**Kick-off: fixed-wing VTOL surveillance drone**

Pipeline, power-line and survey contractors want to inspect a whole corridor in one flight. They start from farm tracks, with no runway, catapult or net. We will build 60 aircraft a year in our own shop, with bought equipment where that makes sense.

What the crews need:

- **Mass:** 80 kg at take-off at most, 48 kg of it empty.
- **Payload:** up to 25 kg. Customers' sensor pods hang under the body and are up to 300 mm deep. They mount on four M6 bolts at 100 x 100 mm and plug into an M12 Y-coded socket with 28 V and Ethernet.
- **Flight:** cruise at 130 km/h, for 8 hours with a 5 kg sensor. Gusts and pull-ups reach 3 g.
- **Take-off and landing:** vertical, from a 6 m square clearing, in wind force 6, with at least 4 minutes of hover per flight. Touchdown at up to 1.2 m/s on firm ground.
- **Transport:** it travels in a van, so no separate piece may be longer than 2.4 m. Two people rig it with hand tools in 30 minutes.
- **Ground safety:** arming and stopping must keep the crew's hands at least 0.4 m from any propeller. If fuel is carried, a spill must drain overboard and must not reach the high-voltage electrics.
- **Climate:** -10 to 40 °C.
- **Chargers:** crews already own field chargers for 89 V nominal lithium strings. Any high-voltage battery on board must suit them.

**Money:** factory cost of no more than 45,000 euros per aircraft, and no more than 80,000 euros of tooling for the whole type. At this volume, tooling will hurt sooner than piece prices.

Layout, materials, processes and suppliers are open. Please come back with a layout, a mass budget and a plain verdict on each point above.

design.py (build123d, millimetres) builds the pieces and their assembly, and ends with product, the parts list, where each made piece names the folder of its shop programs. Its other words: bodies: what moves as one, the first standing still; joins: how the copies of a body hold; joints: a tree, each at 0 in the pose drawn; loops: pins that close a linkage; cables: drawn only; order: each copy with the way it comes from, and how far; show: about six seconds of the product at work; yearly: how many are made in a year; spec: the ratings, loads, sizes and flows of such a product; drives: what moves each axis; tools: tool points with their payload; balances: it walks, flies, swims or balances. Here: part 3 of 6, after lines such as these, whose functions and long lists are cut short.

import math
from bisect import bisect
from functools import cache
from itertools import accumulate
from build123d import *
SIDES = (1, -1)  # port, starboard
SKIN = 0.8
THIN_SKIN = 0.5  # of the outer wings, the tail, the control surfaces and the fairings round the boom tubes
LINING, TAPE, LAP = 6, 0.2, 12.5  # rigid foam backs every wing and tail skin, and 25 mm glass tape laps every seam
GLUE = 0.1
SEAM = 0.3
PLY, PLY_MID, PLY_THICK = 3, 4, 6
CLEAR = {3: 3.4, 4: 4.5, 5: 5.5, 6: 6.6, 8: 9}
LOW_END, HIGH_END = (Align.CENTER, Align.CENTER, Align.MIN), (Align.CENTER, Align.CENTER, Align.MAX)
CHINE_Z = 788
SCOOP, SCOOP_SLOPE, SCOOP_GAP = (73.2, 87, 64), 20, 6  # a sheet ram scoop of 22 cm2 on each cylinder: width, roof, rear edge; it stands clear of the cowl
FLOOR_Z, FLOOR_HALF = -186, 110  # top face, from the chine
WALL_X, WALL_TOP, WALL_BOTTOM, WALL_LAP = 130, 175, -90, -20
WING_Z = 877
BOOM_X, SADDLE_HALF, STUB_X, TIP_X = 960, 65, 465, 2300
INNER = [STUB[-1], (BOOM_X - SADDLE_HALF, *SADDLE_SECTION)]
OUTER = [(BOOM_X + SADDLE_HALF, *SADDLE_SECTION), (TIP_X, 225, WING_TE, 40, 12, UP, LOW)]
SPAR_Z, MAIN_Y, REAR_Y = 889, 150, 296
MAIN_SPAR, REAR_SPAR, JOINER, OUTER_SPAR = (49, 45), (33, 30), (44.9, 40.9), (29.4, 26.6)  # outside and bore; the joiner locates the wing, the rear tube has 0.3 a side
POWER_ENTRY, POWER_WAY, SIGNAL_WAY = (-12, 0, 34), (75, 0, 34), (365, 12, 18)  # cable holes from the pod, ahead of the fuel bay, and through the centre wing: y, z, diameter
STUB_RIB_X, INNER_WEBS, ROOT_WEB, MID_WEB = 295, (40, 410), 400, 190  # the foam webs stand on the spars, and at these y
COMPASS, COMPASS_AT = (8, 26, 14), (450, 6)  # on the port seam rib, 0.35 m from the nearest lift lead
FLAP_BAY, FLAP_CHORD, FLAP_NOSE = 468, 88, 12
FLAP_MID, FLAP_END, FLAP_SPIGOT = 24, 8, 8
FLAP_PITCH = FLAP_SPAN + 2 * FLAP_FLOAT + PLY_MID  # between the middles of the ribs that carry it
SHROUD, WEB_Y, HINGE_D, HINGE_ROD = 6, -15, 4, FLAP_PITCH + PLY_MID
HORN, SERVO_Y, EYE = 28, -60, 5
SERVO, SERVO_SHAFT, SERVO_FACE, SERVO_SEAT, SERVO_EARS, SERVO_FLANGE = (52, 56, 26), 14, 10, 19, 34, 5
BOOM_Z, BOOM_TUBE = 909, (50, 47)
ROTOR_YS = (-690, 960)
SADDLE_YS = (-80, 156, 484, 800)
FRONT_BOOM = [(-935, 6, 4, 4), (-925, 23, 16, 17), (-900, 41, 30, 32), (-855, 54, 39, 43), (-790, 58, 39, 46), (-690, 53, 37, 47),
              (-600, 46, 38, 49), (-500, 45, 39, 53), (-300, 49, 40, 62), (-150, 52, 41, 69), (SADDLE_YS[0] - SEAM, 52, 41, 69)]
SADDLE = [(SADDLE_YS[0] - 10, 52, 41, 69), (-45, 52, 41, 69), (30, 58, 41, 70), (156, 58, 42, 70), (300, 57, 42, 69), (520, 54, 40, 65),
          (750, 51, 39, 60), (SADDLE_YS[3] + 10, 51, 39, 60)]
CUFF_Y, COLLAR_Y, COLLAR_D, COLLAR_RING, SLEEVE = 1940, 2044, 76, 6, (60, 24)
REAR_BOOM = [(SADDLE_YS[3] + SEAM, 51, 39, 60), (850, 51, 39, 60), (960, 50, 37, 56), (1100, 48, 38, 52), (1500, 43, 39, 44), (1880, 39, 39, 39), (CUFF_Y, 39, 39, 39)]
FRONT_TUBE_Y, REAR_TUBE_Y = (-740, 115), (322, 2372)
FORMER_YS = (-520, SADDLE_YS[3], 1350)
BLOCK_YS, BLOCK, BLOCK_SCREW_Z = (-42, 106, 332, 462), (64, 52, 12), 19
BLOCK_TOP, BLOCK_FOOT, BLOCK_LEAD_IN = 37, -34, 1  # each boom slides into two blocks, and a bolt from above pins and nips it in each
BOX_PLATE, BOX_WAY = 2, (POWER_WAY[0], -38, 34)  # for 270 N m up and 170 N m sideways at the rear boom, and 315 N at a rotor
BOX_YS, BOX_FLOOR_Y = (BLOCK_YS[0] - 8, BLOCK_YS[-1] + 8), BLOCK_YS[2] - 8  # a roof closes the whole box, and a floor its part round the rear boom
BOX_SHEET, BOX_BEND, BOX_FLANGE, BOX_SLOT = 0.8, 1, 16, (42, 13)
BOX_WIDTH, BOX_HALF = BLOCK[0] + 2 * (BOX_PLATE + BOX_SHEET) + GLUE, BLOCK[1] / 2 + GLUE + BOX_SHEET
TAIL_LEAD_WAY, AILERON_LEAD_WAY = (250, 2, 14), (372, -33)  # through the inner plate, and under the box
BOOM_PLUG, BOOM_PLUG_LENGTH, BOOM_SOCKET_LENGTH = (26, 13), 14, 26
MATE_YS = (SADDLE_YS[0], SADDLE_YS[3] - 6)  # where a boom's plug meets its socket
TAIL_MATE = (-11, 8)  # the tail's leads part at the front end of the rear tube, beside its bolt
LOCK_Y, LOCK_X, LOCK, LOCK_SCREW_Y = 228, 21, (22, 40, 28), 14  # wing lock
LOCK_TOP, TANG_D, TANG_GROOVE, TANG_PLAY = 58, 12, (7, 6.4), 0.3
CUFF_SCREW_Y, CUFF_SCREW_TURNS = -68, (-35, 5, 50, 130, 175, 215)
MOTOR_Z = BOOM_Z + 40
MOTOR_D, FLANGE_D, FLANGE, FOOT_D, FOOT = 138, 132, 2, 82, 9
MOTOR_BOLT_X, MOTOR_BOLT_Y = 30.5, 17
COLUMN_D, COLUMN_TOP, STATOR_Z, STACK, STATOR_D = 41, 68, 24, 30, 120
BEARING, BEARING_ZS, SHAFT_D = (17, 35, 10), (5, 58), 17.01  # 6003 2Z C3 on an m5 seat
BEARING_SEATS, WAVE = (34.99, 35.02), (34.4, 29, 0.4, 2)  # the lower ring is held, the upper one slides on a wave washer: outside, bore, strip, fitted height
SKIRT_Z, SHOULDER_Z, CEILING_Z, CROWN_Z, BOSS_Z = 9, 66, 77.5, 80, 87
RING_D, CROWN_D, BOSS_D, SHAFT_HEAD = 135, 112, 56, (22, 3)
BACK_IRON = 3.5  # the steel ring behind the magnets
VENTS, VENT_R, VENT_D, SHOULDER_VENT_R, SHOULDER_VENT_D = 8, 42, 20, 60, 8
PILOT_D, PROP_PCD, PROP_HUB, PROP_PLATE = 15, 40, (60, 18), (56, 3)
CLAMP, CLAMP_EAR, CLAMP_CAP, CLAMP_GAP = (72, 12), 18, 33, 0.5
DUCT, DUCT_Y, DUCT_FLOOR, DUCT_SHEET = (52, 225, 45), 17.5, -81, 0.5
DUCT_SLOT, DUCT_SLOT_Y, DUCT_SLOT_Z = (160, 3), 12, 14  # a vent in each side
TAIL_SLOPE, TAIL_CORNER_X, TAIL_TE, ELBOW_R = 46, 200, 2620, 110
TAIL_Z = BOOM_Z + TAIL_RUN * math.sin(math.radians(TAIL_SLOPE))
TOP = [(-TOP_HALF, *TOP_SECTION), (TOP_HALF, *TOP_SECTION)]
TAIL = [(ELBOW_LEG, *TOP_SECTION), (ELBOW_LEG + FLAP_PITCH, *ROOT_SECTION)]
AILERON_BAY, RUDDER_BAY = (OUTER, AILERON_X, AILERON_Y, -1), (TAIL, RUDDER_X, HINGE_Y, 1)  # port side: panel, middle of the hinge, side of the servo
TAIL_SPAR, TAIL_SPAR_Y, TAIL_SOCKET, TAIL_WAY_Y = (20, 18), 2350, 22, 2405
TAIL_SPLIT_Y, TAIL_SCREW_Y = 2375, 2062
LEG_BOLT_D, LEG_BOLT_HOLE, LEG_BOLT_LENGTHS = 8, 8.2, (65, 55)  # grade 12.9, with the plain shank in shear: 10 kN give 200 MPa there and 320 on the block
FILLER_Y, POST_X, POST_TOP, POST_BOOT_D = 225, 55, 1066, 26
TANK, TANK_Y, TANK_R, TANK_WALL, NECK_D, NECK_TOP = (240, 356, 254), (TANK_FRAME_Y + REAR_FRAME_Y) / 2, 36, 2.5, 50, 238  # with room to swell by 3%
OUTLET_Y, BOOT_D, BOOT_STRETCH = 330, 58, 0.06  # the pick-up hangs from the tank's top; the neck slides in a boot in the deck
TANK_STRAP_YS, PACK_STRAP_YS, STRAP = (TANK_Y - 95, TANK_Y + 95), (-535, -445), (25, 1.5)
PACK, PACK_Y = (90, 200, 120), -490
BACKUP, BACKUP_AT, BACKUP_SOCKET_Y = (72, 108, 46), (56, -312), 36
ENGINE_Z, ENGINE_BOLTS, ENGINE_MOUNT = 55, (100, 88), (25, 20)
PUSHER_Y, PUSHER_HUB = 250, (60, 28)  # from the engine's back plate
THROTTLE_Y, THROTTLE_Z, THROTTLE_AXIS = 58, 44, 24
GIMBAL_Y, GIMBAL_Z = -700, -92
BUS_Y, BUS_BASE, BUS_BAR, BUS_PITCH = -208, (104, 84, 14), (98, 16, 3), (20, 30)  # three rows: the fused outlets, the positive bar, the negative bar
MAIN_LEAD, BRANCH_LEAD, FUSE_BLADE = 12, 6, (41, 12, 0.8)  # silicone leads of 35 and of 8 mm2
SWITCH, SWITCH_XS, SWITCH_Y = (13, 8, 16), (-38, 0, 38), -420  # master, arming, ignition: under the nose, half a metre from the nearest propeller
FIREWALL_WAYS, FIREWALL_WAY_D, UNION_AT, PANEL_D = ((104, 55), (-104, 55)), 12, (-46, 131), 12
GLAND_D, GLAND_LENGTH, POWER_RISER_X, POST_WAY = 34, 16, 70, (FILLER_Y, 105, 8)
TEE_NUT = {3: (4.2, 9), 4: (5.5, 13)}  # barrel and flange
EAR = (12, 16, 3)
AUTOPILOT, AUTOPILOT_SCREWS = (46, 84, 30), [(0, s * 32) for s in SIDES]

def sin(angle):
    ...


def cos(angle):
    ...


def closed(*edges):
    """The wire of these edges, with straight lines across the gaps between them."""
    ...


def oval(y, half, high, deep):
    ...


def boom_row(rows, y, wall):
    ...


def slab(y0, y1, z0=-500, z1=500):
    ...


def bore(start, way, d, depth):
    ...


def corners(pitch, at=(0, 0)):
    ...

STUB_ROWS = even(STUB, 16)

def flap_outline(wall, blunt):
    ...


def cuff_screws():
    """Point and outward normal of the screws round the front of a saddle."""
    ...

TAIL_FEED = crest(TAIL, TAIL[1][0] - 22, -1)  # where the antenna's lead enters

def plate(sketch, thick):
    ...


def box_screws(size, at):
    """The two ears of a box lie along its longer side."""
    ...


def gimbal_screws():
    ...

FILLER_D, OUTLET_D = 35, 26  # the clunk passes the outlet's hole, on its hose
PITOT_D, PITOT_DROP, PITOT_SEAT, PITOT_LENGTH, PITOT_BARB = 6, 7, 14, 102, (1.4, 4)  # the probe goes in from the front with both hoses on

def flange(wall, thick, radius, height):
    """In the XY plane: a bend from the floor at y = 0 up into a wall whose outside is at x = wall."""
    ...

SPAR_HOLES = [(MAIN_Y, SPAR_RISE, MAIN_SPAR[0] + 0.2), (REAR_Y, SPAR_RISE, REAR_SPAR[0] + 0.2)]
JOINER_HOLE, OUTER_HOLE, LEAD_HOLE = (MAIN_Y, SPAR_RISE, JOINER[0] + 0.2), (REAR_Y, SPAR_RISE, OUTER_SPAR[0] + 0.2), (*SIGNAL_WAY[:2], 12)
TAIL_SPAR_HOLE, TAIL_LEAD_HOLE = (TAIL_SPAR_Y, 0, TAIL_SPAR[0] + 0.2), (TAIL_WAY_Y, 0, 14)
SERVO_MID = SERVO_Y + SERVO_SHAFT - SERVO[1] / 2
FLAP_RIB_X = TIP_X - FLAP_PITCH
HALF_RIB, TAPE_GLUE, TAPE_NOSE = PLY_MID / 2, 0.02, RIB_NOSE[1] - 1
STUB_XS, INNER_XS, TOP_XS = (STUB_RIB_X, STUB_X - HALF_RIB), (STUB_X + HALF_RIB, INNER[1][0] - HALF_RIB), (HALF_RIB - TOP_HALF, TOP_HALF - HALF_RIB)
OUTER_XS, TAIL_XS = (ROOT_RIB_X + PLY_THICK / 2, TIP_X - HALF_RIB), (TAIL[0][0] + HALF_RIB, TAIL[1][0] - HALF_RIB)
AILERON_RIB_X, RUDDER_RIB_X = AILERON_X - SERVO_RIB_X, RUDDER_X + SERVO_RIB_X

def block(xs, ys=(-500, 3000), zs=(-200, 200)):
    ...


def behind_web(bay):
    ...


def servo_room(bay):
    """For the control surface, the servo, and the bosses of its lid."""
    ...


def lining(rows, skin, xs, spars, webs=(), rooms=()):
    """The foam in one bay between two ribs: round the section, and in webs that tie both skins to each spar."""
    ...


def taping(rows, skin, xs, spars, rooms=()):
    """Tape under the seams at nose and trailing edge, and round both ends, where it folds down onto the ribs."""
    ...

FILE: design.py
@cache
def make_mid_lining_port():
    return lining(OUTER, THIN_SKIN, (FLAP_RIB_X + HALF_RIB, AILERON_RIB_X - HALF_RIB), [OUTER_HOLE], [MID_WEB], servo_room(AILERON_BAY))


@cache
def make_tip_lining_port():
    return lining(OUTER, THIN_SKIN, (AILERON_RIB_X + HALF_RIB, OUTER_XS[1]), [OUTER_HOLE], rooms=servo_room(AILERON_BAY))


@cache
def make_upper_tail_lining_port():
    return lining(TAIL, THIN_SKIN, (TAIL_XS[0], RUDDER_RIB_X - HALF_RIB), [TAIL_SPAR_HOLE], rooms=servo_room(RUDDER_BAY))


@cache
def make_lower_tail_lining_port():
    feed = block((TAIL_FEED.X - 6, TAIL_FEED.X + 16), (TAIL_FEED.Y - 6, TAIL_SPAR_Y + 36), (-40, -9))
    return lining(TAIL, THIN_SKIN, (RUDDER_RIB_X + HALF_RIB, TAIL_XS[1]), [TAIL_SPAR_HOLE], rooms=[*servo_room(RUDDER_BAY), feed])


@cache
def make_top_lining():
    return lining(TOP, THIN_SKIN, TOP_XS, [TAIL_SPAR_HOLE])


@cache
def make_stub_tape_port():
    return taping(STUB_ROWS, SKIN, STUB_XS, SPAR_HOLES)


@cache
def make_inner_tape_port():
    return taping(INNER, SKIN, INNER_XS, SPAR_HOLES)


@cache
def make_outer_tape_port():
    return taping(OUTER, THIN_SKIN, OUTER_XS, [OUTER_HOLE], [behind_web(AILERON_BAY)])


@cache
def make_tail_tape():
    return taping(TAIL, THIN_SKIN, TAIL_XS, [TAIL_SPAR_HOLE], [behind_web(RUDDER_BAY)])


@cache
def make_top_tape():
    return taping(TOP, THIN_SKIN, TOP_XS, [TAIL_SPAR_HOLE])


FLAP_BAY_X, FLAP_LINING = (FLAP_MID + FLAP_BAY + 0.5) / 2, FLAP_BAY + 0.5 - 2 * (FLAP_SPIGOT + GLUE)


@cache
def make_flap_lining():
    with BuildPart() as part:
        with BuildSketch(Plane.YZ):
            add(flap_outline(THIN_SKIN + GLUE / 2, 1.2))
            add(flap_outline(THIN_SKIN + GLUE / 2 + LINING, 1.2), mode=Mode.SUBTRACT)
        extrude(amount=FLAP_LINING / 2, both=True)
    return part.part


@cache
def make_flap_tape():
    radius = FLAP_NOSE - THIN_SKIN - TAPE_GLUE
    with BuildPart() as part:
        with BuildSketch(Plane.YZ):
            Circle(radius)
            Circle(radius - TAPE, mode=Mode.SUBTRACT)
            with Locations((-radius * math.cos(LAP / radius), 0)):
                Rectangle(30, 30, align=(Align.MIN, Align.CENTER), mode=Mode.SUBTRACT)
        extrude(amount=FLAP_LINING / 2, both=True)
    return part.part


def boom_tape(rows, y0, y1, open_ys, count=28):
    """Cured in the upper skin, it stands out as a lip on both sides, over which the lower skin is glued."""
    ys = [y0 + (y1 - y0) * k / (count - 1) for k in range(count)]
    with BuildPart() as part:
        for wall, mode in ((THIN_SKIN + GLUE / 2, Mode.ADD), (THIN_SKIN + GLUE / 2 + TAPE, Mode.SUBTRACT)):
            add(Solid.make_loft([oval(*boom_row(rows, y, wall)) for y in ys]), mode=mode)
        add([slab(*open_ys, z0=LAP), slab(*open_ys, z1=-LAP)], mode=Mode.SUBTRACT)
    return part.part


@cache
def make_front_boom_tape():
    start, end = FRONT_BOOM[0][0] + 65, SADDLE_YS[0] - 15
    return boom_tape(FRONT_BOOM, start, end, (start - 1, end - LAP))


@cache
def make_rear_boom_tape():
    start = FORMER_YS[1] + PLY_THICK / 2 + TAPE_GLUE
    return boom_tape(REAR_BOOM, start, CUFF_Y - 13, (start + LAP, CUFF_Y))


# ---------------------------------------------------------------- inside the booms
def tapped(start, way, d, pitch, depth):
    """A blind thread at its major diameter, and the drilled hole under it."""
    return [bore(start, way, d, depth), bore(start, way, round(d - pitch, 1), depth + 2 * pitch)]


def former_way(y):
    return -(BOOM_TUBE[0] / 2 + boom_row(FRONT_BOOM if y < 0 else REAR_BOOM, y, 0)[3]) / 2


def former(rows, y, tight, thick, way, flats=True):
    """The flats on its sides let the tape pass."""
    _, half, high, deep = boom_row(rows, tight, THIN_SKIN + GLUE)
    with BuildSketch() as outline:
        add(Face(Plane.XZ.to_local_coords(oval(0, half, high, deep))))
        if flats:
            Rectangle(2 * round(half * math.sqrt(1 - (LAP / high) ** 2) - 2 * TAPE, 1), 200, mode=Mode.INTERSECT)
        Circle(BOOM_TUBE[0] / 2 + GLUE, mode=Mode.SUBTRACT)
        if way:
            with Locations((0, former_way(y))):
                SlotOverall(*BOOM_PLUG, mode=Mode.SUBTRACT)
    return plate(outline.sketch, thick)


def make_front_former():
    return former(FRONT_BOOM, FORMER_YS[0], FORMER_YS[0] - PLY / 2, PLY, True)


def make_joint_former():
    return former(REAR_BOOM, FORMER_YS[1], FORMER_YS[1] + PLY_THICK / 2, PLY_THICK, True, flats=False)


def make_rear_former():
    return former(REAR_BOOM, FORMER_YS[2], FORMER_YS[2] + PLY / 2, PLY, False)


def make_socket_former():
    return ring(BOOM_TUBE[1] - 2 * GLUE, SIGNAL_WAY[2], PLY_MID)


def make_plug_former():
    return ring(BOOM_TUBE[0] + GLUE, LEAD_HOLE[2], PLY)


def make_tube_end_former():
    with BuildSketch() as outline:
        Circle(BOOM_TUBE[1] / 2 - GLUE)
        with Locations(TAIL_MATE):
            Circle(LEAD_HOLE[2] / 2, mode=Mode.SUBTRACT)
    return plate(outline.sketch, PLY_MID)


def make_boom_stop():
    """Ends the rear tube's travel where its bolt holes meet those of the blocks."""
    with BuildSketch() as outline:
        Rectangle(BLOCK[0] - GLUE, BLOCK[1])
        with Locations(TAIL_MATE):
            Circle(SIGNAL_WAY[2] / 2, mode=Mode.SUBTRACT)
    return plate(outline.sketch, PLY_MID)


CUFF_WAY = -44
MATE_ZS = (CUFF_WAY, former_way(FORMER_YS[1]))
MATE_FORMER_YS = (MATE_YS[0] + BOOM_SOCKET_LENGTH - PLY / 2, MATE_YS[1] - BOOM_SOCKET_LENGTH + PLY / 2)


def saddle_former(rear):
    """Holds the socket for a boom's leads; the tube passes it freely."""
    y = MATE_FORMER_YS[rear]
    _, half, high, deep = boom_row(SADDLE, y + PLY * (rear - 0.5), SKIN + GLUE)
    with BuildSketch() as outline:
        add(Face(Plane.XZ.to_local_coords(oval(0, half, high, deep))))
        Circle(BOOM_TUBE[0] / 2 + 2, mode=Mode.SUBTRACT)
        with Locations((0, MATE_ZS[rear])):
            SlotOverall(*BOOM_PLUG, mode=Mode.SUBTRACT)
    return plate(outline.sketch, PLY)


def make_front_saddle_former():
    return saddle_former(0)


def make_rear_saddle_former():
    return saddle_former(1)


@cache
def make_front_cuff():
    """The spigot in the front boom's end, which the saddle is screwed to."""
    _, half, high, deep = SADDLE[0]
    ring = lambda y0, y1, wall: Solid.extrude(Face(oval(y0, half - wall, high - wall, deep - wall)), (0, y1 - y0, 0))
    front, rear = SADDLE_YS[0] - 14, CUFF_SCREW_Y + 7
    with BuildPart() as part:
        add([ring(front, rear, SKIN + 0.12), ring(front, SADDLE_YS[0] - SEAM, THIN_SKIN + 0.12)])
        add(ring(front + 1.5, rear, SKIN + 1.6), mode=Mode.SUBTRACT)
        add([bore((0, front, 0), (0, 1, 0), BOOM_TUBE[0] + 3.4, 12), *(bore(point - way * 2, -way, 8, 8.5) for point, way in cuff_screws())])
        for spare, mode in ((3, Mode.ADD), (0, Mode.SUBTRACT)):  # seat of the boom's plug
            with BuildSketch(Plane.XZ.offset(-front)):
                with Locations((0, CUFF_WAY)):
                    SlotOverall(BOOM_PLUG[0] + spare, BOOM_PLUG[1] + spare)
            extrude(amount=-10, mode=mode)
        add([bore((0, front, 0), (0, 1, 0), BOOM_TUBE[0] + 2 * GLUE, 40), *(bore(point, -way, 2.3, 11) for point, way in cuff_screws())], mode=Mode.SUBTRACT)
    return part.part


BOX_SPAR_Z = SPAR_Z - BOOM_Z

@cache
def make_box_plate():
    """X runs aft, Y up from the boom's axis."""
    top, (front, rear) = BLOCK[1] / 2 - BOX_BEND, BOX_YS
    with BuildSketch() as outline:
        Polygon((front, top), (front, -top), (-30, -top), (60, -66), (180, -66), (308, -54), (BOX_FLOOR_Y - 2, -top), (rear, -top), (rear, top), align=None)
        fillet(outline.vertices(), 4)
        for spots, d in (([(MAIN_Y, BOX_SPAR_Z)], MAIN_SPAR[0] + 0.25), ([(REAR_Y, BOX_SPAR_Z)], REAR_SPAR[0] + 0.25), ([(LOCK_Y, BOX_SPAR_Z)], TANG_D + 1),
                         ([(y, s * BLOCK_SCREW_Z) for y in BLOCK_YS for s in SIDES] + [(LOCK_Y + s * LOCK_SCREW_Y, BOX_SPAR_Z) for s in SIDES], CLEAR[4])):
            with Locations(*spots):
                Circle(d / 2, mode=Mode.SUBTRACT)
        for y, z, d in (BOX_WAY, TAIL_LEAD_WAY, (-14, -6, 24), (24, -10, 30)):
            with Locations((y, z)):
                Circle(d / 2, mode=Mode.SUBTRACT)
    return plate(outline.sketch, BOX_PLATE)


BOX_ROOF, BOX_FLOOR = (BOX_YS, BLOCK_YS, [(s * LOCK_X, LOCK_Y) for s in SIDES]), ((BOX_FLOOR_Y, BOX_YS[1]), BLOCK_YS[2:], [])  # ends, blocks, holes for a lock pin


def box_web(width, ys, blocks, pins):
    """The flat of a channel, with a notch or slot for the crown or the foot of each block."""
    with BuildSketch() as web:
        with Locations((0, ys[0])):
            Rectangle(width, ys[1] - ys[0], align=(Align.CENTER, Align.MIN))
        with Locations(*[(0, y) for y in (*blocks, blocks[0] - 6, blocks[-1] + 6)]):
            RectangleRounded(*BOX_SLOT, 2, mode=Mode.SUBTRACT)
        for pin in pins:
            with Locations(pin):
                Circle(6, mode=Mode.SUBTRACT)
    return web.sketch


def box_channel(ys, blocks, pins):
    """Its flanges are glued on both plates, under the blocks' screws; the web carries the boom's side load from block to block."""
    web, side = box_web(BOX_WIDTH - 2 * (BOX_BEND + BOX_SHEET), ys, blocks, pins), flange(BOX_WIDTH / 2, BOX_SHEET, BOX_BEND, BOX_FLANGE)
    with BuildPart() as part:
        extrude(web, amount=BOX_SHEET)
        for turn in (0, 180):
            extrude(Pos(0, sum(ys) / 2) * (Plane.XZ.rotated((0, 0, turn)) * side), amount=(ys[1] - ys[0]) / 2, both=True)
        add([bore((-BOX_WIDTH, y, BOX_HALF - BLOCK_SCREW_Z), (1, 0, 0), CLEAR[4], 2 * BOX_WIDTH) for y in blocks], mode=Mode.SUBTRACT)
    return part.part


@cache
def make_box_roof():
    return box_channel(*BOX_ROOF)


@cache
def make_box_floor():
    return box_channel(*BOX_FLOOR)


BLOCK_TAP = 9.5


@cache
def make_tube_block():
    with BuildPart() as part:
        with BuildSketch() as outline:
            half = [(6, BLOCK_FOOT), (17, -BLOCK[1] / 2), (BLOCK[0] / 2, -BLOCK[1] / 2), (BLOCK[0] / 2, BLOCK[1] / 2), (17, BLOCK[1] / 2), (6, BLOCK_TOP)]
            Polygon(*half, *[(-x, y) for x, y in half[::-1]], align=None)
            fillet(outline.vertices().filter_by(lambda v: abs(v.X) == 17), 8)
            fillet(outline.vertices().filter_by(lambda v: abs(v.X) > 30), 2)
        extrude(amount=BLOCK[2])
        with Locations((0, 0, BLOCK[2])):
            CounterSinkHole(BOOM_TUBE[0] / 2 + GLUE / 2, BOOM_TUBE[0] / 2 + GLUE / 2 + BLOCK_LEAD_IN, counter_sink_angle=90)
        add([bore((0, 0, BLOCK[2] / 2), (0, 1, 0), CLEAR[5], 50), bore((0, 0, BLOCK[2] / 2), (0, -1, 0), 5, 50)], mode=Mode.SUBTRACT)
        for s in SIDES:
            for k in SIDES:
                add(tapped((s * BLOCK[0] / 2, k * BLOCK_SCREW_Z, BLOCK[2] / 2), (-s, 0, 0), 4, 0.7, BLOCK_TAP), mode=Mode.SUBTRACT)
    return part.part


def make_lock_block():
    """Its face z = 0 lies on the outer plate of the box."""
    with BuildPart() as part:
        with BuildSketch():
            RectangleRounded(*LOCK[1:], 4)
        extrude(amount=LOCK[0])
        Hole(TANG_D / 2 + TANG_PLAY)
        for s in SIDES:
            add(tapped((s * LOCK_SCREW_Y, 0, 0), (0, 0, 1), 4, 0.7, BLOCK_TAP), mode=Mode.SUBTRACT)
        add(bore((0, LOCK[2] / 2, BLOCK[0] / 2 - LOCK_X), (0, -1, 0), 6, LOCK[2] / 2), mode=Mode.SUBTRACT)
    return part.part


def turned(outline):
    """A piece of revolution about Z from its (radius, z) corners."""
    with BuildPart() as part:
        with BuildSketch(Plane.XZ):
            Polygon(*outline, align=None)
        revolve(axis=Axis.Z)
    return part.part


TANG_CATCH, TANG_STUD = SADDLE_HALF + 0.5 - LOCK_X, 19


def tang_outline():
    """The shoulder on the root rib is z = 0; its M8 stud points to -z."""
    r, neck, gap, nose = TANG_D / 2, TANG_GROOVE[0] / 2, TANG_GROOVE[1] / 2, TANG_CATCH + 16
    return [(0, -TANG_STUD), (3, -TANG_STUD), (4, 1 - TANG_STUD), (4, 0), (9, 0), (9, 2.5), (r, 2.5), (r, TANG_CATCH - gap), (neck, TANG_CATCH - gap),
            (neck, TANG_CATCH + gap), (r, TANG_CATCH + gap), (r, nose - 7), (3.5, nose), (0, nose)]


def make_wing_tang():
    return turned(tang_outline())


LOCK_SHOULDER = LOCK[2] / 2 + 1  # clear of the block, so that the tip bears in the tang's groove
LOCK_THREAD, LOCK_KNOB = LOCK_SHOULDER - TANG_GROOVE[0] / 2, LOCK_TOP - BOX_SPAR_Z - LOCK_SHOULDER


def lock_pin_outline():
    return [(0, -LOCK_THREAD), (2.3, -LOCK_THREAD), (3, 0.7 - LOCK_THREAD), (3, -2), (2.3, -2), (2.3, 0), (5, 0), (5, LOCK_KNOB - 0.8), (4.2, LOCK_KNOB), (0, LOCK_KNOB)]


TOMMY_D, TOMMY_Z = 3, LOCK_KNOB - 6


def make_lock_pin():
    with BuildPart() as part:
        add(turned(lock_pin_outline()))
        add(bore((-6, 0, TOMMY_Z), (1, 0, 0), TOMMY_D, 12), mode=Mode.SUBTRACT)  # for the pin that tightens it
    return part.part


def tail_collar_outline():
    tube, end = BOOM_TUBE[0] / 2 + GLUE, COLLAR_RING + SLEEVE[1]
    return [(tube + 0.5, 0), (COLLAR_D / 2, 0), (COLLAR_D / 2, COLLAR_RING), (SLEEVE[0] / 2, COLLAR_RING), (SLEEVE[0] / 2, end - 1), (SLEEVE[0] / 2 - 1, end),
            (tube + 0.5, end), (tube, end - 0.5), (tube, 0.5)]


def make_tail_collar():
    with BuildPart() as part:
        add(turned(tail_collar_outline()))
        add(bore((0, -SLEEVE[0], TAIL_SCREW_Y - COLLAR_Y), (0, 1, 0), 4, 2 * SLEEVE[0]), mode=Mode.SUBTRACT)
    return part.part


# ---------------------------------------------------------------- lift motors
MOTOR_BOLTS = corners((2 * MOTOR_BOLT_X, 2 * MOTOR_BOLT_Y))
LEAD_WAYS = [(s * 32, 0) for s in SIDES]
FOOT_VENTS, FOOT_VENT_D = corners((22, 60)), 14
LEAD_WAY_D, FLANGE_VENTS, FLANGE_VENT_R, FLANGE_VENT_D = 15, 12, 53, 19
PROP_SCREWS = [(PROP_PCD / 2 * cos(a), PROP_PCD / 2 * sin(a)) for a in (45, 135, 225, 315)]
PROP_Z, SHAFT_TOP, SHAFT_TAP = BOSS_Z + PROP_HUB[1] / 2, BOSS_Z + 10, 11


def motor_base_outline():
    (seat, slide), low, high, neck = (d / 2 for d in BEARING_SEATS), BEARING_ZS[0] + BEARING[2], BEARING_ZS[1] - WAVE[3], BEARING[1] / 2 - 2
    return [(seat + 0.5, 0), (FLANGE_D / 2, 0), (FLANGE_D / 2, FLANGE), (FOOT_D / 2, FLANGE), (FOOT_D / 2, FOOT), (COLUMN_D / 2 + 2, FOOT), (COLUMN_D / 2 + 2, STATOR_Z),
            (COLUMN_D / 2, STATOR_Z), (COLUMN_D / 2, COLUMN_TOP - 1), (COLUMN_D / 2 - 1, COLUMN_TOP), (slide + 0.5, COLUMN_TOP), (slide, COLUMN_TOP - 0.5),
            (slide, high), (neck, high), (neck, low), (seat, low), (seat, 0.5)]


@cache
def make_motor_base():
    with BuildPart() as part:
        add(turned(motor_base_outline()))
        with Locations(*MOTOR_BOLTS):
            Hole(2.5)
        with Locations(*LEAD_WAYS):
            Hole(LEAD_WAY_D / 2)
        with Locations(*FOOT_VENTS):
            Hole(FOOT_VENT_D / 2)
        with PolarLocations(FLANGE_VENT_R, FLANGE_VENTS):
            Hole(FLANGE_VENT_D / 2)
    return part.part


def motor_bell_outline():
    r, seat, shaft, head = MOTOR_D / 2, RING_D / 2, SHAFT_D / 2 - 0.02, SHAFT_HEAD[0] / 2 + 0.25
    return [(seat + 0.4, SKIRT_Z), (r, SKIRT_Z), (r, SHOULDER_Z), (CROWN_D / 2, CROWN_Z), (BOSS_D / 2, CROWN_Z), (BOSS_D / 2, BOSS_Z), (head, BOSS_Z), (head, BOSS_Z - SHAFT_HEAD[1]),
            (shaft, BOSS_Z - SHAFT_HEAD[1]), (shaft, CEILING_Z), (CROWN_D / 2 - 0.5, CEILING_Z), (seat - 0.8, SHOULDER_Z - 0.5), (seat - 0.8, STATOR_Z + STACK), (seat, STATOR_Z + STACK), (seat, SKIRT_Z + 0.4)]


@cache
def make_motor_bell():
    with BuildPart() as part:
        add(turned(motor_bell_outline()))
        with Locations(*PROP_SCREWS):
            Hole(2.5)
        with PolarLocations(VENT_R, VENTS):
            Hole(VENT_D / 2)
        with PolarLocations(SHOULDER_VENT_R, VENTS, 180 / VENTS):
            Hole(SHOULDER_VENT_D / 2)
    return part.part


def motor_shaft_outline():
    r, foot, under = SHAFT_D / 2, BEARING_ZS[0] + 0.2, BOSS_Z - SHAFT_HEAD[1]
    return [(0, foot), (r - 0.5, foot), (r, foot + 0.5), (r, under), (SHAFT_HEAD[0] / 2, under), (SHAFT_HEAD[0] / 2, BOSS_Z - 0.2), (PILOT_D / 2, BOSS_Z - 0.2),
            (PILOT_D / 2, SHAFT_TOP - 1), (PILOT_D / 2 - 1, SHAFT_TOP), (0, SHAFT_TOP)]


SHAFT_HOLLOW = (11, 68)


def make_motor_shaft():
    with BuildPart() as part:
        add(turned(motor_shaft_outline()))
        add([*tapped((0, 0, BEARING_ZS[0] + 0.2), (0, 0, 1), 6, 1, SHAFT_TAP), bore((0, 0, SHAFT_TOP), (0, 0, -1), *SHAFT_HOLLOW)], mode=Mode.SUBTRACT)
    return part.part


SPACER_D, SPACER_BORE, WASHER_T = 22, BEARING[0] + 0.1, 3
ROTOR_SPACER, BEARING_SPACER = CEILING_Z - COLUMN_TOP, BEARING_ZS[1] - BEARING_ZS[0] - BEARING[2]


@cache
def ring(outside, hole, length):
    with BuildPart() as part:
        Cylinder(outside / 2, length, align=LOW_END)
        Hole(hole / 2)
    return part.part


def make_rotor_spacer():
    return ring(SPACER_D, SPACER_BORE, ROTOR_SPACER)


def make_bearing_spacer():
    """Carries the shaft screw's pull from one inner ring to the other, past the balls."""
    return ring(SPACER_D, SPACER_BORE, BEARING_SPACER)


def make_shaft_washer():
    return ring(SPACER_D, CLEAR[6], WASHER_T)


def make_propeller_plate():
    with BuildSketch() as outline:
        Circle(PROP_PLATE[0] / 2)
        Circle(PILOT_D / 2, mode=Mode.SUBTRACT)
        with Locations(*PROP_SCREWS):
            Circle(CLEAR[5] / 2, mode=Mode.SUBTRACT)
    return plate(outline.sketch, PROP_PLATE[1])


def clamp_bolt_holes():
    return [bore((s * MOTOR_BOLT_X, -50, CLAMP[1] / 2), (0, 1, 0), CLEAR[5], 100) for s in SIDES]


@cache
def make_motor_saddle():
    with BuildPart() as part:
        with BuildSketch():
            with Locations((0, CLAMP_GAP)):
                RectangleRounded(CLAMP[0], MOTOR_Z - BOOM_Z - CLAMP_GAP, 1, align=(Align.CENTER, Align.MIN))
            Circle(BOOM_TUBE[0] / 2, mode=Mode.SUBTRACT)
            with Locations((0, MOTOR_Z - BOOM_Z)):
                RectangleRounded(44, 19, 7, mode=Mode.SUBTRACT)
        extrude(amount=CLAMP[1])
        add(clamp_bolt_holes(), mode=Mode.SUBTRACT)
    return part.part


@cache
def make_motor_cap():
    half = [(CLAMP[0] / 2, -CLAMP_GAP), (CLAMP[0] / 2, -CLAMP_EAR), (24, -CLAMP_EAR), (15, -CLAMP_CAP)]
    with BuildPart() as part:
        with BuildSketch() as outline:
            Polygon(*half[::-1], *[(-x, y) for x, y in half], align=None)
            fillet(outline.vertices().filter_by(lambda v: abs(v.X) == 24), 6.5)
            Circle(BOOM_TUBE[0] / 2, mode=Mode.SUBTRACT)
        extrude(amount=CLAMP[1])
        add([*clamp_bolt_holes(), bore((0, 0, CLAMP[1] / 2), (0, -1, 0), 4, 50)], mode=Mode.SUBTRACT)
    return part.part


DUCT_BEND = 1


def make_controller_duct():
    with BuildPart() as part:
        Box(DUCT[0] - 2 * (DUCT_BEND + DUCT_SHEET), DUCT[1], DUCT_SHEET, align=LOW_END)
        for turn in (0, 180):
            extrude(Plane.XZ.rotated((0, 0, turn)) * flange(DUCT[0] / 2, DUCT_SHEET, DUCT_BEND, DUCT[2]), amount=DUCT[1] / 2, both=True)
        with Locations(*[(0, s * MOTOR_BOLT_Y - DUCT_Y) for s in SIDES]):
            Hole(CLEAR[4] / 2)
        with BuildSketch(Plane.YZ):
            with Locations((DUCT_SLOT_Y, DUCT_SLOT_Z)):
                SlotOverall(*DUCT_SLOT)
        extrude(amount=DUCT[0], both=True, mode=Mode.SUBTRACT)
    return part.part


BAFFLE, BAFFLE_TOP, BAFFLE_SHEET, BAFFLE_BEND, BAFFLE_PLUG, BAFFLE_SCREW = (81, 141, 72), 103, 0.5, 1, 20, 18  # its top from the cylinder's axis
SCOOP_SCREWS, SCOOP_EDGE = [(s * 25, BAFFLE_TOP - 10) for s in SIDES], (BAFFLE[0] / 2, BAFFLE_TOP + 1.5)  # aft of that axis, and up


def baffle_web(width):
    with BuildSketch() as web:
        with Locations((0, BAFFLE_TOP)):
            Rectangle(width, BAFFLE[1], align=(Align.CENTER, Align.MAX))
        for spots, d in (([(0, 0)], BAFFLE_PLUG), ([(s * BAFFLE_SCREW, 0) for s in SIDES], CLEAR[4]), (SCOOP_SCREWS, CLEAR[3])):
            with Locations(*spots):
                Circle(d / 2, mode=Mode.SUBTRACT)
    return web.sketch


def make_cylinder_baffle():
    """Screwed to a cylinder's head, it leads the scoop's air down between the fins and keeps their heat off the cowl."""
    web, side = baffle_web(BAFFLE[0] - 2 * (BAFFLE_BEND + BAFFLE_SHEET)), flange(BAFFLE[0] / 2, BAFFLE_SHEET, BAFFLE_BEND, BAFFLE[2])
    with BuildPart() as part:
        extrude(web, amount=BAFFLE_SHEET)
        for turn in (0, 180):
            extrude(Pos(0, BAFFLE_TOP - BAFFLE[1] / 2) * (Plane.XZ.rotated((0, 0, turn)) * side), amount=BAFFLE[1] / 2, both=True)
    return part.part


def scoop_cheek():
    """X runs from the roof's rear edge to the mouth, Y into the duct. The gap under its front end bleeds cold air to the throttle."""
    width, roof, rear = SCOOP
    bend, down = BAFFLE_BEND + BAFFLE_SHEET, Vector(-sin(SCOOP_SLOPE), cos(SCOOP_SLOPE))
    place = lambda y, z: Vector(cos(SCOOP_SLOPE), sin(SCOOP_SLOPE)) * (SCOOP_EDGE[0] - y) + down * (SCOOP_EDGE[1] - z)
    with BuildSketch() as cheek:
        Polygon((0, bend), (roof, bend), Vector(roof, bend) + down * (rear + roof * sin(SCOOP_SLOPE)), Vector(0, bend) + down * rear, align=None)
        Rectangle(3 * roof, 2 * math.floor(width), mode=Mode.INTERSECT)
        fillet(cheek.vertices().sort_by(Axis.Y)[2:], 4)
        with Locations(*[place(*spot) for spot in SCOOP_SCREWS]):
            Circle(CLEAR[3] / 2, mode=Mode.SUBTRACT)
    return cheek.sketch


def make_air_scoop():
    """Upside down, about the rear edge of its roof. Its cheeks close the baffle to a duct."""
    width, roof, _ = SCOOP
    cheek, bend = scoop_cheek(), flange(width / 2, BAFFLE_SHEET, BAFFLE_BEND, BAFFLE_BEND + BAFFLE_SHEET + 0.1)
    with BuildPart() as part:
        Box(width - 2 * (BAFFLE_BEND + BAFFLE_SHEET), roof, BAFFLE_SHEET, align=(Align.CENTER, Align.MIN, Align.MIN))
        for turn in (0, 180):
            extrude(Pos(0, roof / 2) * (Plane.XZ.rotated((0, 0, turn)) * bend), amount=roof / 2, both=True)
        for x in (-width / 2, width / 2 - BAFFLE_SHEET):
            extrude(Plane.YZ.offset(x) * cheek, amount=BAFFLE_SHEET, dir=(1, 0, 0))
    return part.part


# ---------------------------------------------------------------- bought units
@cache
def tube(size, length):
    """Its ends are chamfered inside and out."""
    with BuildPart() as part:
        add(ring(*size, length))
        chamfer(part.edges().filter_by(GeomType.CIRCLE), round((size[0] - size[1]) / 6, 1))
    return part.part


def boom_tube(rear):
    """Bought drilled: for its two bolts, for the screws that clock the motor's clamps, and for those that clock the tail on either side."""
    y0, y1 = (FRONT_TUBE_Y, REAR_TUBE_Y)[rear]
    holes = [bore((0, y, -30), (0, 0, 1), 5.2, 60) for y in BLOCK_YS[2 * rear:2 * rear + 2]] + [bore((0, ROTOR_YS[rear] + k * MOTOR_BOLT_Y, 0), (0, 0, -1), 4.2, 30) for k in SIDES]
    holes += [bore((0, TAIL_SCREW_Y, 0), (s * sin(TAIL_SLOPE), 0, k * cos(TAIL_SLOPE)), 4.2, 30).translate((s * 9 * sin(TAIL_SLOPE), 0, k * 9 * cos(TAIL_SLOPE))) for s in SIDES for k in SIDES if rear]
    with BuildPart() as part:
        add(tube(BOOM_TUBE, y1 - y0).rotate(Axis.Z, 20).rotate(Axis.X, -90).translate((0, y0, 0)))
        add(holes, mode=Mode.SUBTRACT)
    return part.part


def make_boom_plug():
    """It meets its socket at z = 0."""
    with BuildPart() as part:
        with BuildSketch():
            SlotOverall(BOOM_PLUG[0] - 2 * GLUE, BOOM_PLUG[1] - 2 * GLUE)
        extrude(amount=BOOM_PLUG_LENGTH)
        with BuildSketch():
            SlotOverall(BOOM_PLUG[0] - 4, BOOM_PLUG[1] - 4)
        extrude(amount=-12)
        chamfer(part.edges().group_by(Axis.Z)[0], 1.5)
    return part.part


def make_boom_socket():
    with BuildPart() as part:
        with BuildSketch():
            SlotOverall(BOOM_PLUG[0] - 2 * GLUE, BOOM_PLUG[1] - 2 * GLUE)
        extrude(amount=-BOOM_SOCKET_LENGTH)
        with BuildSketch():
            SlotOverall(BOOM_PLUG[0] - 3, BOOM_PLUG[1] - 3)
        extrude(amount=-13, mode=Mode.SUBTRACT)
    return part.part


def make_wave_washer():
    """It stands 0.2 higher than its room."""
    outside, hole, strip, fitted = WAVE
    rise, xs = fitted + 0.2 - strip, range(-20, 21, 2)
    wave = [(x, rise * (1 + cos(x * 180 / 16)) / 2 - 0.1) for x in xs]
    with BuildPart() as part:
        with BuildSketch(Plane.XZ):
            add(Face(closed(Edge.make_spline([Vector(x, z) for x, z in wave]), Edge.make_spline([Vector(x, z + strip) for x, z in wave[::-1]]))))
        extrude(amount=outside, both=True)
        add(ring(outside, hole, 10).translate((0, 0, -4)), mode=Mode.INTERSECT)
    return part.part


def gland(leads, d=GLAND_D, length=GLAND_LENGTH):
    """A split rubber plug with a hole for each lead."""
    with BuildPart() as part:
        Cylinder(d / 2 + 0.3, length)
        for x, z, lead in leads.values():
            with Locations((x, z)):
                Hole(lead / 2 + 0.05)
    return part.part


def edge_grommet(d, wall=BOX_PLATE):
    return ring(d + 0.4, d - 3, wall + 2)


def make_branch_fuse():
    """The underside of its blade is z = 0."""
    with BuildPart() as part:
        with BuildSketch():
            SlotOverall(*FUSE_BLADE[:2], rotation=90)
            with GridLocations(0, BUS_PITCH[1], 1, 2):
                Circle(CLEAR[6] / 2, mode=Mode.SUBTRACT)
        extrude(amount=FUSE_BLADE[2])
        Box(FUSE_BLADE[1], 13, 8)
    return part.part


def make_compass():
    with BuildPart() as part:
        Box(*COMPASS)
        fillet(part.edges().filter_by(Axis.X), 2)
    return part.part


NUT_PLATE = 10


def make_nut_plate():
    r = LEG_BOLT_D / 2
    return turned([(r, 0), (11, 0), (11, 1), (6, 1.5), (6, NUT_PLATE), (r, NUT_PLATE)])


PANEL_THREAD, UNION_BARBS = 10, (15, -20)


def make_fuel_union():
    """Its collar bears at z = 0."""
    out, back = UNION_BARBS
    return turned([(1.5, back), (3, back), (3, -PANEL_THREAD), (PANEL_D / 2, -PANEL_THREAD), (PANEL_D / 2, 0), (9, 0), (9, 3), (3, 3), (3, out), (1.5, out)])


def make_payload_socket():
    return turned([(0, -PANEL_THREAD), (PANEL_D / 2, -PANEL_THREAD), (PANEL_D / 2, 0), (9, 0), (9, 3), (7, 3), (7, 9), (5, 9), (5, 1), (0, 1)])


AIR_FILTER_Z = 40


def make_air_filter():
    return turned([(16.7, 0), (22, 0), (22, 15), (19, 18), (0, 18), (0, 13), (16.7, 13)])


def make_hinge_rod():
    with BuildPart() as part:
        Cylinder(HINGE_D / 2, HINGE_ROD)
    return part.part


@cache
def make_stator():
    """24 wound teeth on a spoked carrier, with two blocks where the leads end."""
    with BuildPart() as part:
        with BuildSketch():
            Circle(STATOR_D / 2)
            Circle(STATOR_D / 2 - 1.2, mode=Mode.SUBTRACT)
            with PolarLocations(STATOR_D / 2, 24, 7.5):
                Rectangle(6, 2.4, mode=Mode.SUBTRACT)
            Circle(48.5)
            Circle(46, mode=Mode.SUBTRACT)
            with PolarLocations(53.5, 24):
                Rectangle(12, 4)
            with PolarLocations(34, 6):
                Rectangle(26, 1.5)
            Circle(COLUMN_D / 2 + 1.5)
            Circle(COLUMN_D / 2 + 0.05, mode=Mode.SUBTRACT)
        extrude(amount=STACK)
        with BuildSketch(Plane.XY.offset(-5)):
            with PolarLocations(53.5, 24):
                Rectangle(9, 7)
        extrude(amount=STACK + 10)
        with Locations(*LEAD_WAYS):
            Box(8, 14, 6, align=LOW_END)
    return part.part


@cache
def make_magnet_ring():
    """28 magnets in a steel ring."""
    with BuildPart() as part:
        with BuildSketch():
            Circle(RING_D / 2 - 0.05)
            Circle(RING_D / 2 - BACK_IRON, mode=Mode.SUBTRACT)
            with PolarLocations(STATOR_D / 2 + 0.8, 28):
                Rectangle(5, 10.5, align=(Align.MIN, Align.CENTER))
        extrude(amount=STACK)
    return part.part


CONTROLLER = (46, 170, -DUCT_FLOOR - DUCT_SHEET - CLAMP_CAP)
CONTROLLER_Y = 22


@cache
def make_motor_controller():
    with BuildPart() as part:
        with Locations((0, CONTROLLER_Y)):
            Box(*CONTROLLER, align=LOW_END)
        with Locations(*[(s * x, CONTROLLER_Y) for s in SIDES for x in (7, 13, 19)]):
            Box(4, CONTROLLER[1], 24, align=LOW_END, mode=Mode.SUBTRACT)
        with GridLocations(0, 2 * MOTOR_BOLT_Y, 1, 2):
            Hole(CLEAR[4] / 2)
    return part.part


@cache
def make_servo():
    """About its shaft, which lies along X; the case is toward +x."""
    middle = SERVO_MID - SERVO_Y
    with BuildPart() as part:
        with BuildSketch(Plane.YZ.offset(SERVO_FACE)):
            with Locations((middle, 0)):
                RectangleRounded(*SERVO[1:], 3)
        extrude(amount=SERVO[0])
        with BuildSketch(Plane.YZ.offset(SERVO_SEAT)):
            with Locations((middle, 0)):
                RectangleRounded(2 * SERVO_EARS + 10, 20, 3)
                with GridLocations(2 * SERVO_EARS, 0, 2, 1):
                    Circle(CLEAR[3] / 2, mode=Mode.SUBTRACT)
        extrude(amount=-SERVO_FLANGE)
        add(bore((SERVO_FACE, 0, 0), (1, 0, 0), 8.1, 12.2), mode=Mode.SUBTRACT)
    return part.part


ARM_X, PUSHROD_BALL = EYE / 2 + 0.3, 4.6


def make_servo_arm():
    with BuildPart() as part:
        with BuildSketch(Plane.YZ.offset(ARM_X)):
            SlotCenterPoint((0, -HORN / 2), (0, 0), 10)
            with Locations((0, -HORN)):
                Circle(1.5, mode=Mode.SUBTRACT)
        extrude(amount=4.5)
        add([bore((ARM_X, 0, 0), (1, 0, 0), 14, SERVO_FACE - ARM_X - 0.2), bore((ARM_X, 0, 0), (1, 0, 0), 8, SERVO_FACE - ARM_X + 12)])
    return part.part


def make_pushrod():
    with BuildPart() as part:
        add([bore((0, 0, 0), (0, -1, 0), 3, -SERVO_Y), bore((0, 0, 0), (0, -1, 0), 4.8, 15), bore((0, SERVO_Y, 0), (0, 1, 0), 4.8, 15)])
        with Locations((0, 0, 0), (0, SERVO_Y, 0)):
            Cylinder(4, EYE, rotation=(0, 90, 0))
        add([bore((-EYE, y, 0), (1, 0, 0), d, 2 * EYE) for y, d in ((0, 3.1), (SERVO_Y, PUSHROD_BALL + 0.1))], mode=Mode.SUBTRACT)
    return part.part


CYLINDER_Y, STAGGER, EXHAUST_X, ENGINE_PLATE, NOSE_Y = 88, 7, 85, 5, 180
EXHAUST_SCREWS = [(s * EXHAUST_X, CYLINDER_Y + s * STAGGER + k * 19) for s in SIDES for k in SIDES]
THROTTLE_SCREWS = [(0, k * 23) for k in SIDES]
HEAD_X = 133.2
BAFFLE_SCREWS = [(s, CYLINDER_Y + s * STAGGER + k * BAFFLE_SCREW) for s in SIDES for k in SIDES]


def make_engine():
    """Flat twin, its crank along Y from the back plate; each plug cap holds its coil."""
    with BuildPart() as part:
        with BuildSketch(Plane.XZ):
            RectangleRounded(ENGINE_BOLTS[0] + 24, ENGINE_BOLTS[1] + 24, 12)
            with Locations(*corners(ENGINE_BOLTS)):
                Circle(CLEAR[6] / 2, mode=Mode.SUBTRACT)
        extrude(amount=-ENGINE_PLATE)
        with BuildSketch():
            Polygon((0, ENGINE_PLATE), (34, ENGINE_PLATE), (42, 45), (42, 130), (26, 160), (26, NOSE_Y - 6), (44, NOSE_Y - 6), (44, NOSE_Y + 20), (0, NOSE_Y + 20), align=None)
        revolve(axis=Axis.Y)
        for s in SIDES:
            y = CYLINDER_Y + s * STAGGER
            add([bore((0, y, 0), (s, 0, 0), 52, 132), bore((s * 130, y, 0), (s, 0, 0), 18, 30)])
            with BuildSketch(*[Plane.YZ.offset(s * x) for x in range(62, 133, 10)]):
                with Locations((y, 0)):
                    RectangleRounded(72, 70, 14)
            extrude(amount=1.2, both=True)
            with Locations((s * EXHAUST_X, y, 0)):
                Box(30, 52, 38, align=HIGH_END)
            add(bore((s * EXHAUST_X, y, -38), (0, 0, 1), 18, 14), mode=Mode.SUBTRACT)
        with Locations((0, THROTTLE_Y, 0)):
            Box(38, 58, THROTTLE_Z, align=LOW_END)
        add([bore((0, 110, 0), (0, 1, 0), 20.2, NOSE_Y), bore((0, THROTTLE_Y, THROTTLE_Z), (0, 0, -1), 24, 20), *(bore((x, THROTTLE_Y + y, THROTTLE_Z), (0, 0, -1), 4, 10) for x, y in THROTTLE_SCREWS),
             *(bore((x, y, -38), (0, 0, 1), 5, 10) for x, y in EXHAUST_SCREWS), *(bore((s * HEAD_X, y, 0), (-s, 0, 0), 4, 10) for s, y in BAFFLE_SCREWS)], mode=Mode.SUBTRACT)
    return part.part


def make_crankshaft():
    """With the generator's bell and the propeller's hub; about Z, from the engine's back plate."""
    bell, hub = NOSE_Y + 20.3, BOSS_D / 2
    with BuildPart() as part:
        add(turned([(0, 110.3), (10, 110.3), (10, bell), (45, bell), (45, NOSE_Y - 6), (50, NOSE_Y - 6), (50, bell + 4), (17, bell + 10), (17, PUSHER_Y - 14), (hub, PUSHER_Y - 14),
                    (hub, PUSHER_Y), (PILOT_D / 2, PUSHER_Y), (PILOT_D / 2, PUSHER_Y + 15), (0, PUSHER_Y + 15)]))
        add([bore((x, y, PUSHER_Y), (0, 0, -1), 5, 12) for x, y in PROP_SCREWS], mode=Mode.SUBTRACT)
    return part.part


def make_muffler():
    """A bright shield stands 8 off its underside."""
    with BuildPart() as part:
        with BuildSketch(Plane.YZ):
            with Locations((CYLINDER_Y + 45, -88)):
                Circle(38.5)
                Circle(38, mode=Mode.SUBTRACT)
            with Locations((CYLINDER_Y + 45, -88 - 11)):
                Rectangle(80, 40, align=(Align.CENTER, Align.MAX), mode=Mode.INTERSECT)
        extrude(amount=76, both=True)
        add([bore((s * 50, CYLINDER_Y + 45, -88), (0, 0, -1), 6, 38.3) for s in SIDES])
        add([bore((-72, CYLINDER_Y + 45, -88), (1, 0, 0), 60, 144), bore((0, CYLINDER_Y + 45, -88), (0, 1, 0), 20, 60)])
        for s in SIDES:
            y = CYLINDER_Y + s * STAGGER
            with Locations((s * EXHAUST_X, y, -38)):
                Box(30, 52, 4, align=HIGH_END)
            add([bore((s * EXHAUST_X, y, -40), (0, 0, -1), 22, 16), bore((s * EXHAUST_X, y, -54), (-s * 62, 45 - s * STAGGER, -34), 20, 82)])
            with Locations((s * EXHAUST_X, y, -54)):
                Sphere(12)
        add([bore((x, y, -38), (0, 0, -1), CLEAR[5], 4) for x, y in EXHAUST_SCREWS] + [bore((0, CYLINDER_Y + 78, -88), (0, 1, 0), 17, 40)], mode=Mode.SUBTRACT)
    return part.part


def make_throttle_body():
    with BuildPart() as part:
        with BuildSketch():
            SlotOverall(58, 36, rotation=90)
            with Locations(*THROTTLE_SCREWS):
                Circle(CLEAR[4] / 2, mode=Mode.SUBTRACT)
        extrude(amount=4)
        Cylinder(17, 46, align=LOW_END)
        with Locations((35, 0, THROTTLE_AXIS)):
            Box(40, 20, 30)
        Hole(12)
        add(bore((-20, 0, THROTTLE_AXIS), (1, 0, 0), 5.1, 50), mode=Mode.SUBTRACT)
    return part.part


def make_throttle_valve():
    with BuildPart() as part:
        Cylinder(11.6, 1.2)
        add(bore((-21, 0, 0), (1, 0, 0), 5, 50.8))
        with BuildSketch(Plane.YZ.offset(-17.3)):
            SlotCenterPoint((0, 5.5), (0, 0), 8)
        extrude(amount=-3)
    return part.part


def cased(size):
    """A case with a plain socket on top."""
    with BuildPart() as part:
        with BuildSketch():
            RectangleRounded(*size[:2], 5)
        extrude(amount=size[2] - 5)
        chamfer(part.edges().group_by(Axis.Z)[-1], 1.5)
        Box(0.5 * size[0], 0.4 * size[1], size[2], align=LOW_END)
    return part.part


def box_unit(size):
    with BuildPart() as part:
        add(cased(size))
        with BuildSketch():
            RectangleRounded(max(size[:2]) + 2 * EAR[0], EAR[1], 4, rotation=90 * (size[0] < size[1]))
            with Locations(*box_screws(size, (0, 0))):
                Circle(CLEAR[4] / 2, mode=Mode.SUBTRACT)
        extrude(amount=EAR[2])
    return part.part


def make_autopilot():
    with BuildPart() as part:
        add(cased(AUTOPILOT))
        with Locations(*AUTOPILOT_SCREWS):
            Cylinder(2, 8, align=LOW_END, mode=Mode.SUBTRACT)
    return part.part


@cache
def bobbin(size, thread, deep):
    with BuildPart() as part:
        Cylinder(size[0] / 2, size[1], align=LOW_END)
        add([bore((0, 0, 0), (0, 0, 1), thread, deep), bore((0, 0, size[1]), (0, 0, -1), thread, deep)], mode=Mode.SUBTRACT)
    return part.part


def make_lift_battery():
    with BuildPart() as part:
        Box(*PACK, align=LOW_END)
        fillet(part.edges().filter_by(Axis.Y), 4)
        with Locations((0, PACK[1] / 2 + 6, PACK[2] - 25)):
            Box(40, 12, 14)
    return part.part


def make_backup_battery():
    with BuildPart() as part:
        Box(*BACKUP, align=LOW_END)
        fillet(part.edges().filter_by(Axis.Y), 4)
        with Locations((0, BACKUP_SOCKET_Y, BACKUP[2])):
            Box(16, 10, 6, align=LOW_END)
    return part.part


def strap(half, radii):
    """A closed band about Y; half lists the corners of its inside on the +x side, from below."""
    with BuildSketch() as inner:
        Polygon(*half, *[(-x, z) for x, z in half[::-1]], align=None)
        for (x, z), radius in zip(half, radii):
            if radius:
                fillet(inner.vertices().filter_by(lambda v: math.dist((abs(v.X), v.Y), (x, z)) < 0.01), radius)
    with BuildSketch(Plane.XZ) as band:
        offset(inner.sketch, STRAP[1])
        add(inner.sketch, mode=Mode.SUBTRACT)
    with BuildPart() as part:
        extrude(band.sketch, amount=STRAP[0] / 2, both=True)
    return part.part


def make_battery_strap():
    return strap([(PACK[0] + 1, -PLY_MID), (PACK[0] + 1, PACK[2])], (0, 4))


def make_backup_strap():
    return strap([(BACKUP[0] / 2, -PLY_MID), (BACKUP[0] / 2, BACKUP[2])], (0, 4))


def make_tank_strap():
    return strap([(FLOOR_HALF, -PLY_MID), (TANK[0] / 2, 18), (TANK[0] / 2, TANK[2])], (0, 0, TANK_R))


SQUEEZE, LIP_Z = 0.5, -TANK_WALL - 0.2  # of the rubber bushes in the tank's wall
DIP_BARB, CLUNK_TOP = 16, 22


def bush_outline(d):
    """From the nose over the lip that holds it behind the wall."""
    return [(d / 2 - 1, -9), (d / 2 + 2 * SQUEEZE, LIP_Z - 1), (d / 2 + 2 * SQUEEZE, LIP_Z), (d / 2 + SQUEEZE, LIP_Z), (d / 2 + SQUEEZE, 0)]


def make_fuel_filler():
    return turned([(0, -9), *bush_outline(FILLER_D), (29, 0), (29, 7), (24, 11), (7, 11), (7, 20), (4, 24), (0, 24)])


def make_filler_boot():
    """Seals the tank's neck to the deck, whose crown is z = 0, so that a spill runs off outside."""
    neck, hole = NECK_D / 2 * (1 - BOOT_STRETCH), BOOT_D / 2 + SQUEEZE
    return turned([(neck, -7), (hole - 1.5, -7), (hole, -4), (hole, 0), (hole + 3, 0), (hole + 3, 1.2), (neck, 2.2)])


def make_post_boot():
    """Seals a satellite antenna to the deck, whose face is z = 0."""
    post, hole = 9.9, POST_BOOT_D / 2 + SQUEEZE
    return turned([(post, -4.5), (hole - 1.5, -4.5), (hole, -3), (hole, 1.5), (hole + 1.5, 1.5), (hole + 1.5, 2.5), (post, 3)])


def make_fuel_outlet():
    return turned([(1.5, -DIP_BARB), (3, -DIP_BARB), (3, -9), *bush_outline(OUTLET_D), (17, 0), (17, 3), (3, 3), (3, 13), (1.5, 13)])


def make_fuel_clunk():
    """A weighted filter on the dip hose, which follows the fuel about the tank's floor."""
    return turned([(0, 0), (11, 0), (11, 12), (3, 14), (3, CLUNK_TOP), (1.5, CLUNK_TOP), (1.5, 2), (0, 2)])


CONNECTOR = 12  # length of either half; they meet at z = 0 as a wing or the tail slides home


def make_lead_socket():
    r = SIGNAL_WAY[2] / 2 - GLUE
    return turned([(0, -CONNECTOR), (r, -CONNECTOR), (r, 0), (6, 0), (5, -1), (5, -9), (0, -9)])


def make_lead_plug():
    r = LEAD_HOLE[2] / 2 - GLUE
    return turned([(0, -8), (3.5, -8), (4.5, -7), (4.5, 1), (r, 1), (r, CONNECTOR), (0, CONNECTOR)])


STUD, STUD_WASHER = 9, (12, 6.2, 1.5)


def studded(outline):
    """An antenna or lamp on an M6 stud."""
    return turned([(0, -STUD), (3, -STUD), (3, 0), *outline])


def make_post_antenna():
    height = POST_TOP - CHINE_Z - WALL_TOP - PLY
    return studded([(10.5, 0), (10.5, height - 58), (8.5, height - 1), (7.5, height), (0, height)])


def make_stub_antenna():
    return studded([(6, 0), (6, 29), (5, 30), (0, 30)])


def make_position_lamp():
    return studded([(8, 0), (7, 8), (3, 15), (0, 15)])


def make_whip_antenna():
    return turned([(0, -10), (2.5, -10), (2.5, 0), (4, 0), (2.5, 8), (2.5, 24), (3.5, 25), (3.5, 32), (0, 33)])


TAIL_ANTENNA_D = 7


def make_tail_antenna():
    with BuildPart() as part:
        Cylinder(TAIL_ANTENNA_D / 2, FLAP_PITCH / 2 - 45, align=LOW_END)
        fillet(part.edges().filter_by(GeomType.CIRCLE), 2)
    return part.part


def make_pitot_tube():
    """With a barb each for total and static pressure."""
    with BuildPart() as part:
        add(turned([(0, 0), (PITOT_D / 2, 0), (PITOT_D / 2, PITOT_LENGTH - 8), (1.5, PITOT_LENGTH), (1, PITOT_LENGTH), (1, 2), (0, 2)]))
        add([bore((s * PITOT_BARB[0], 0, 0), (0, 0, -1), 1.6, PITOT_BARB[1]) for s in SIDES])
    return part.part


GIMBAL_BASE, GIMBAL_BALL = (76, 20), 48


def make_gimbal_base():
    with BuildPart() as part:
        Cylinder(GIMBAL_BASE[0] / 2, GIMBAL_BASE[1], align=HIGH_END)
        add([bore((0, 0, -GIMBAL_BASE[1]), (0, 0, 1), 20.1, 10.2), *(bore((x, y, 0), (0, 0, -1), 3, 7) for x, y in gimbal_screws())], mode=Mode.SUBTRACT)
    return part.part

def make_gimbal_yoke():
    """About the camera's centre."""
    top = -GIMBAL_Z - PLY - GIMBAL_BASE[1] - 0.2
    with BuildPart() as part:
        with BuildSketch(Plane.YZ):
            Circle(20)
            Rectangle(40, top, align=(Align.CENTER, Align.MIN))
            Circle(5.05, mode=Mode.SUBTRACT)
        extrude(amount=52, both=True)
        with Locations((0, 0, top - 10)):
            Box(84.4, 50, 120, align=HIGH_END, mode=Mode.SUBTRACT)
        add([bore((0, 0, top), (0, 0, -1), GIMBAL_BASE[0], 10), bore((0, 0, top), (0, 0, 1), 20, 10.2)])
    return part.part


def make_gimbal_camera():
    with BuildPart() as part:
        Sphere(GIMBAL_BALL, rotation=(0, 90, 0))
        Box(84, 100, 100, mode=Mode.INTERSECT)
        add([bore((-51, 0, 0), (1, 0, 0), 10, 102), bore((-11, 0, 0), (0, -1, 0), 36, 49), bore((21, 0, 0), (0, -1, 0), 20, 47)])
        add([bore((-11, -49, 0), (0, 1, 0), 30, 2), bore((21, -47, 0), (0, 1, 0), 15, 2)], mode=Mode.SUBTRACT)
    return part.part


def make_toggle_switch():
    with BuildPart() as part:
        add(turned([(0, -STUD - 11), (1.6, -STUD - 10), (1.2, -STUD), (3, -STUD), (3, 0), (4.5, 0), (4.5, 2), (0, 2)]))
        with Locations((0, 0, 2)):
            Box(*SWITCH[:2], SWITCH[2] - 2, align=LOW_END)
    return part.part


# ---------------------------------------------------------------- standard parts
def screw(head, d, length, key):
    with BuildPart() as part:
        add(turned([(0, -length), (0.38 * d, -length), (d / 2, 0.12 * d - length), (d / 2, 0), *head, (0, head[-1][1])]))
        with BuildSketch(Plane.XY.offset(head[-1][1])):
            RegularPolygon(key / 2, 6, major_radius=False)
        extrude(amount=-0.55 * head[-1][1], mode=Mode.SUBTRACT)
    return part.part


@cache
def cap_screw(d, length):
    r, key = {3: (2.75, 2.5), 4: (3.5, 3), 5: (4.25, 4), 6: (5, 5), 8: (6.5, 6)}[d]
    return screw([(r, 0), (r, 0.9 * d), (r - 0.1 * d, d)], d, length, key)


@cache
def button_screw(d, length):
    r, high, key = 0.95 * d if d < 6 else 5.25, 0.55 * d, {3: 2, 4: 2.5, 5: 3, 6: 4}[d]
    return screw([(r, 0), (r, 0.15 * high), (0.8 * r, 0.62 * high), (0.48 * r, high)], d, length, key)


def tapping_screw():
    return turned([(0, -9.5), (0.3, -9.5), (1.45, -7.2), (1.45, 0), (2.75, 0), (2.75, 1.4), (1.8, 2.4), (0, 2.4)])


@cache
def nut(d, flats, high, collar=0):
    with BuildPart() as part:
        with BuildSketch():
            RegularPolygon(flats / 2, 6, major_radius=False)
        extrude(amount=high)
        if collar:
            Cylinder(0.45 * flats, collar, align=LOW_END)
        Hole(d / 2)
    return part.part


@cache
def tee_nut(d):
    """Its flange bears at z = 0."""
    barrel, flange = (size / 2 for size in TEE_NUT[d])
    return turned([(d / 2, -1), (flange, -1), (flange, 0), (barrel, 0), (barrel, 3), (d / 2, 3)])


@cache
def insert(d, length):
    return turned([(d / 2, -length), (d / 2 + 0.5, -length), (d / 2 + 0.5, 0), (d / 2, 0)])

# ---------------------------------------------------------------- places
X, Y, Z = Vector(1, 0, 0), Vector(0, 1, 0), Vector(0, 0, 1)
POD_AT, WING_AT, TOP_AT = Pos(0, 0, CHINE_Z), Pos(0, 0, WING_Z), Pos(0, 0, TAIL_Z)
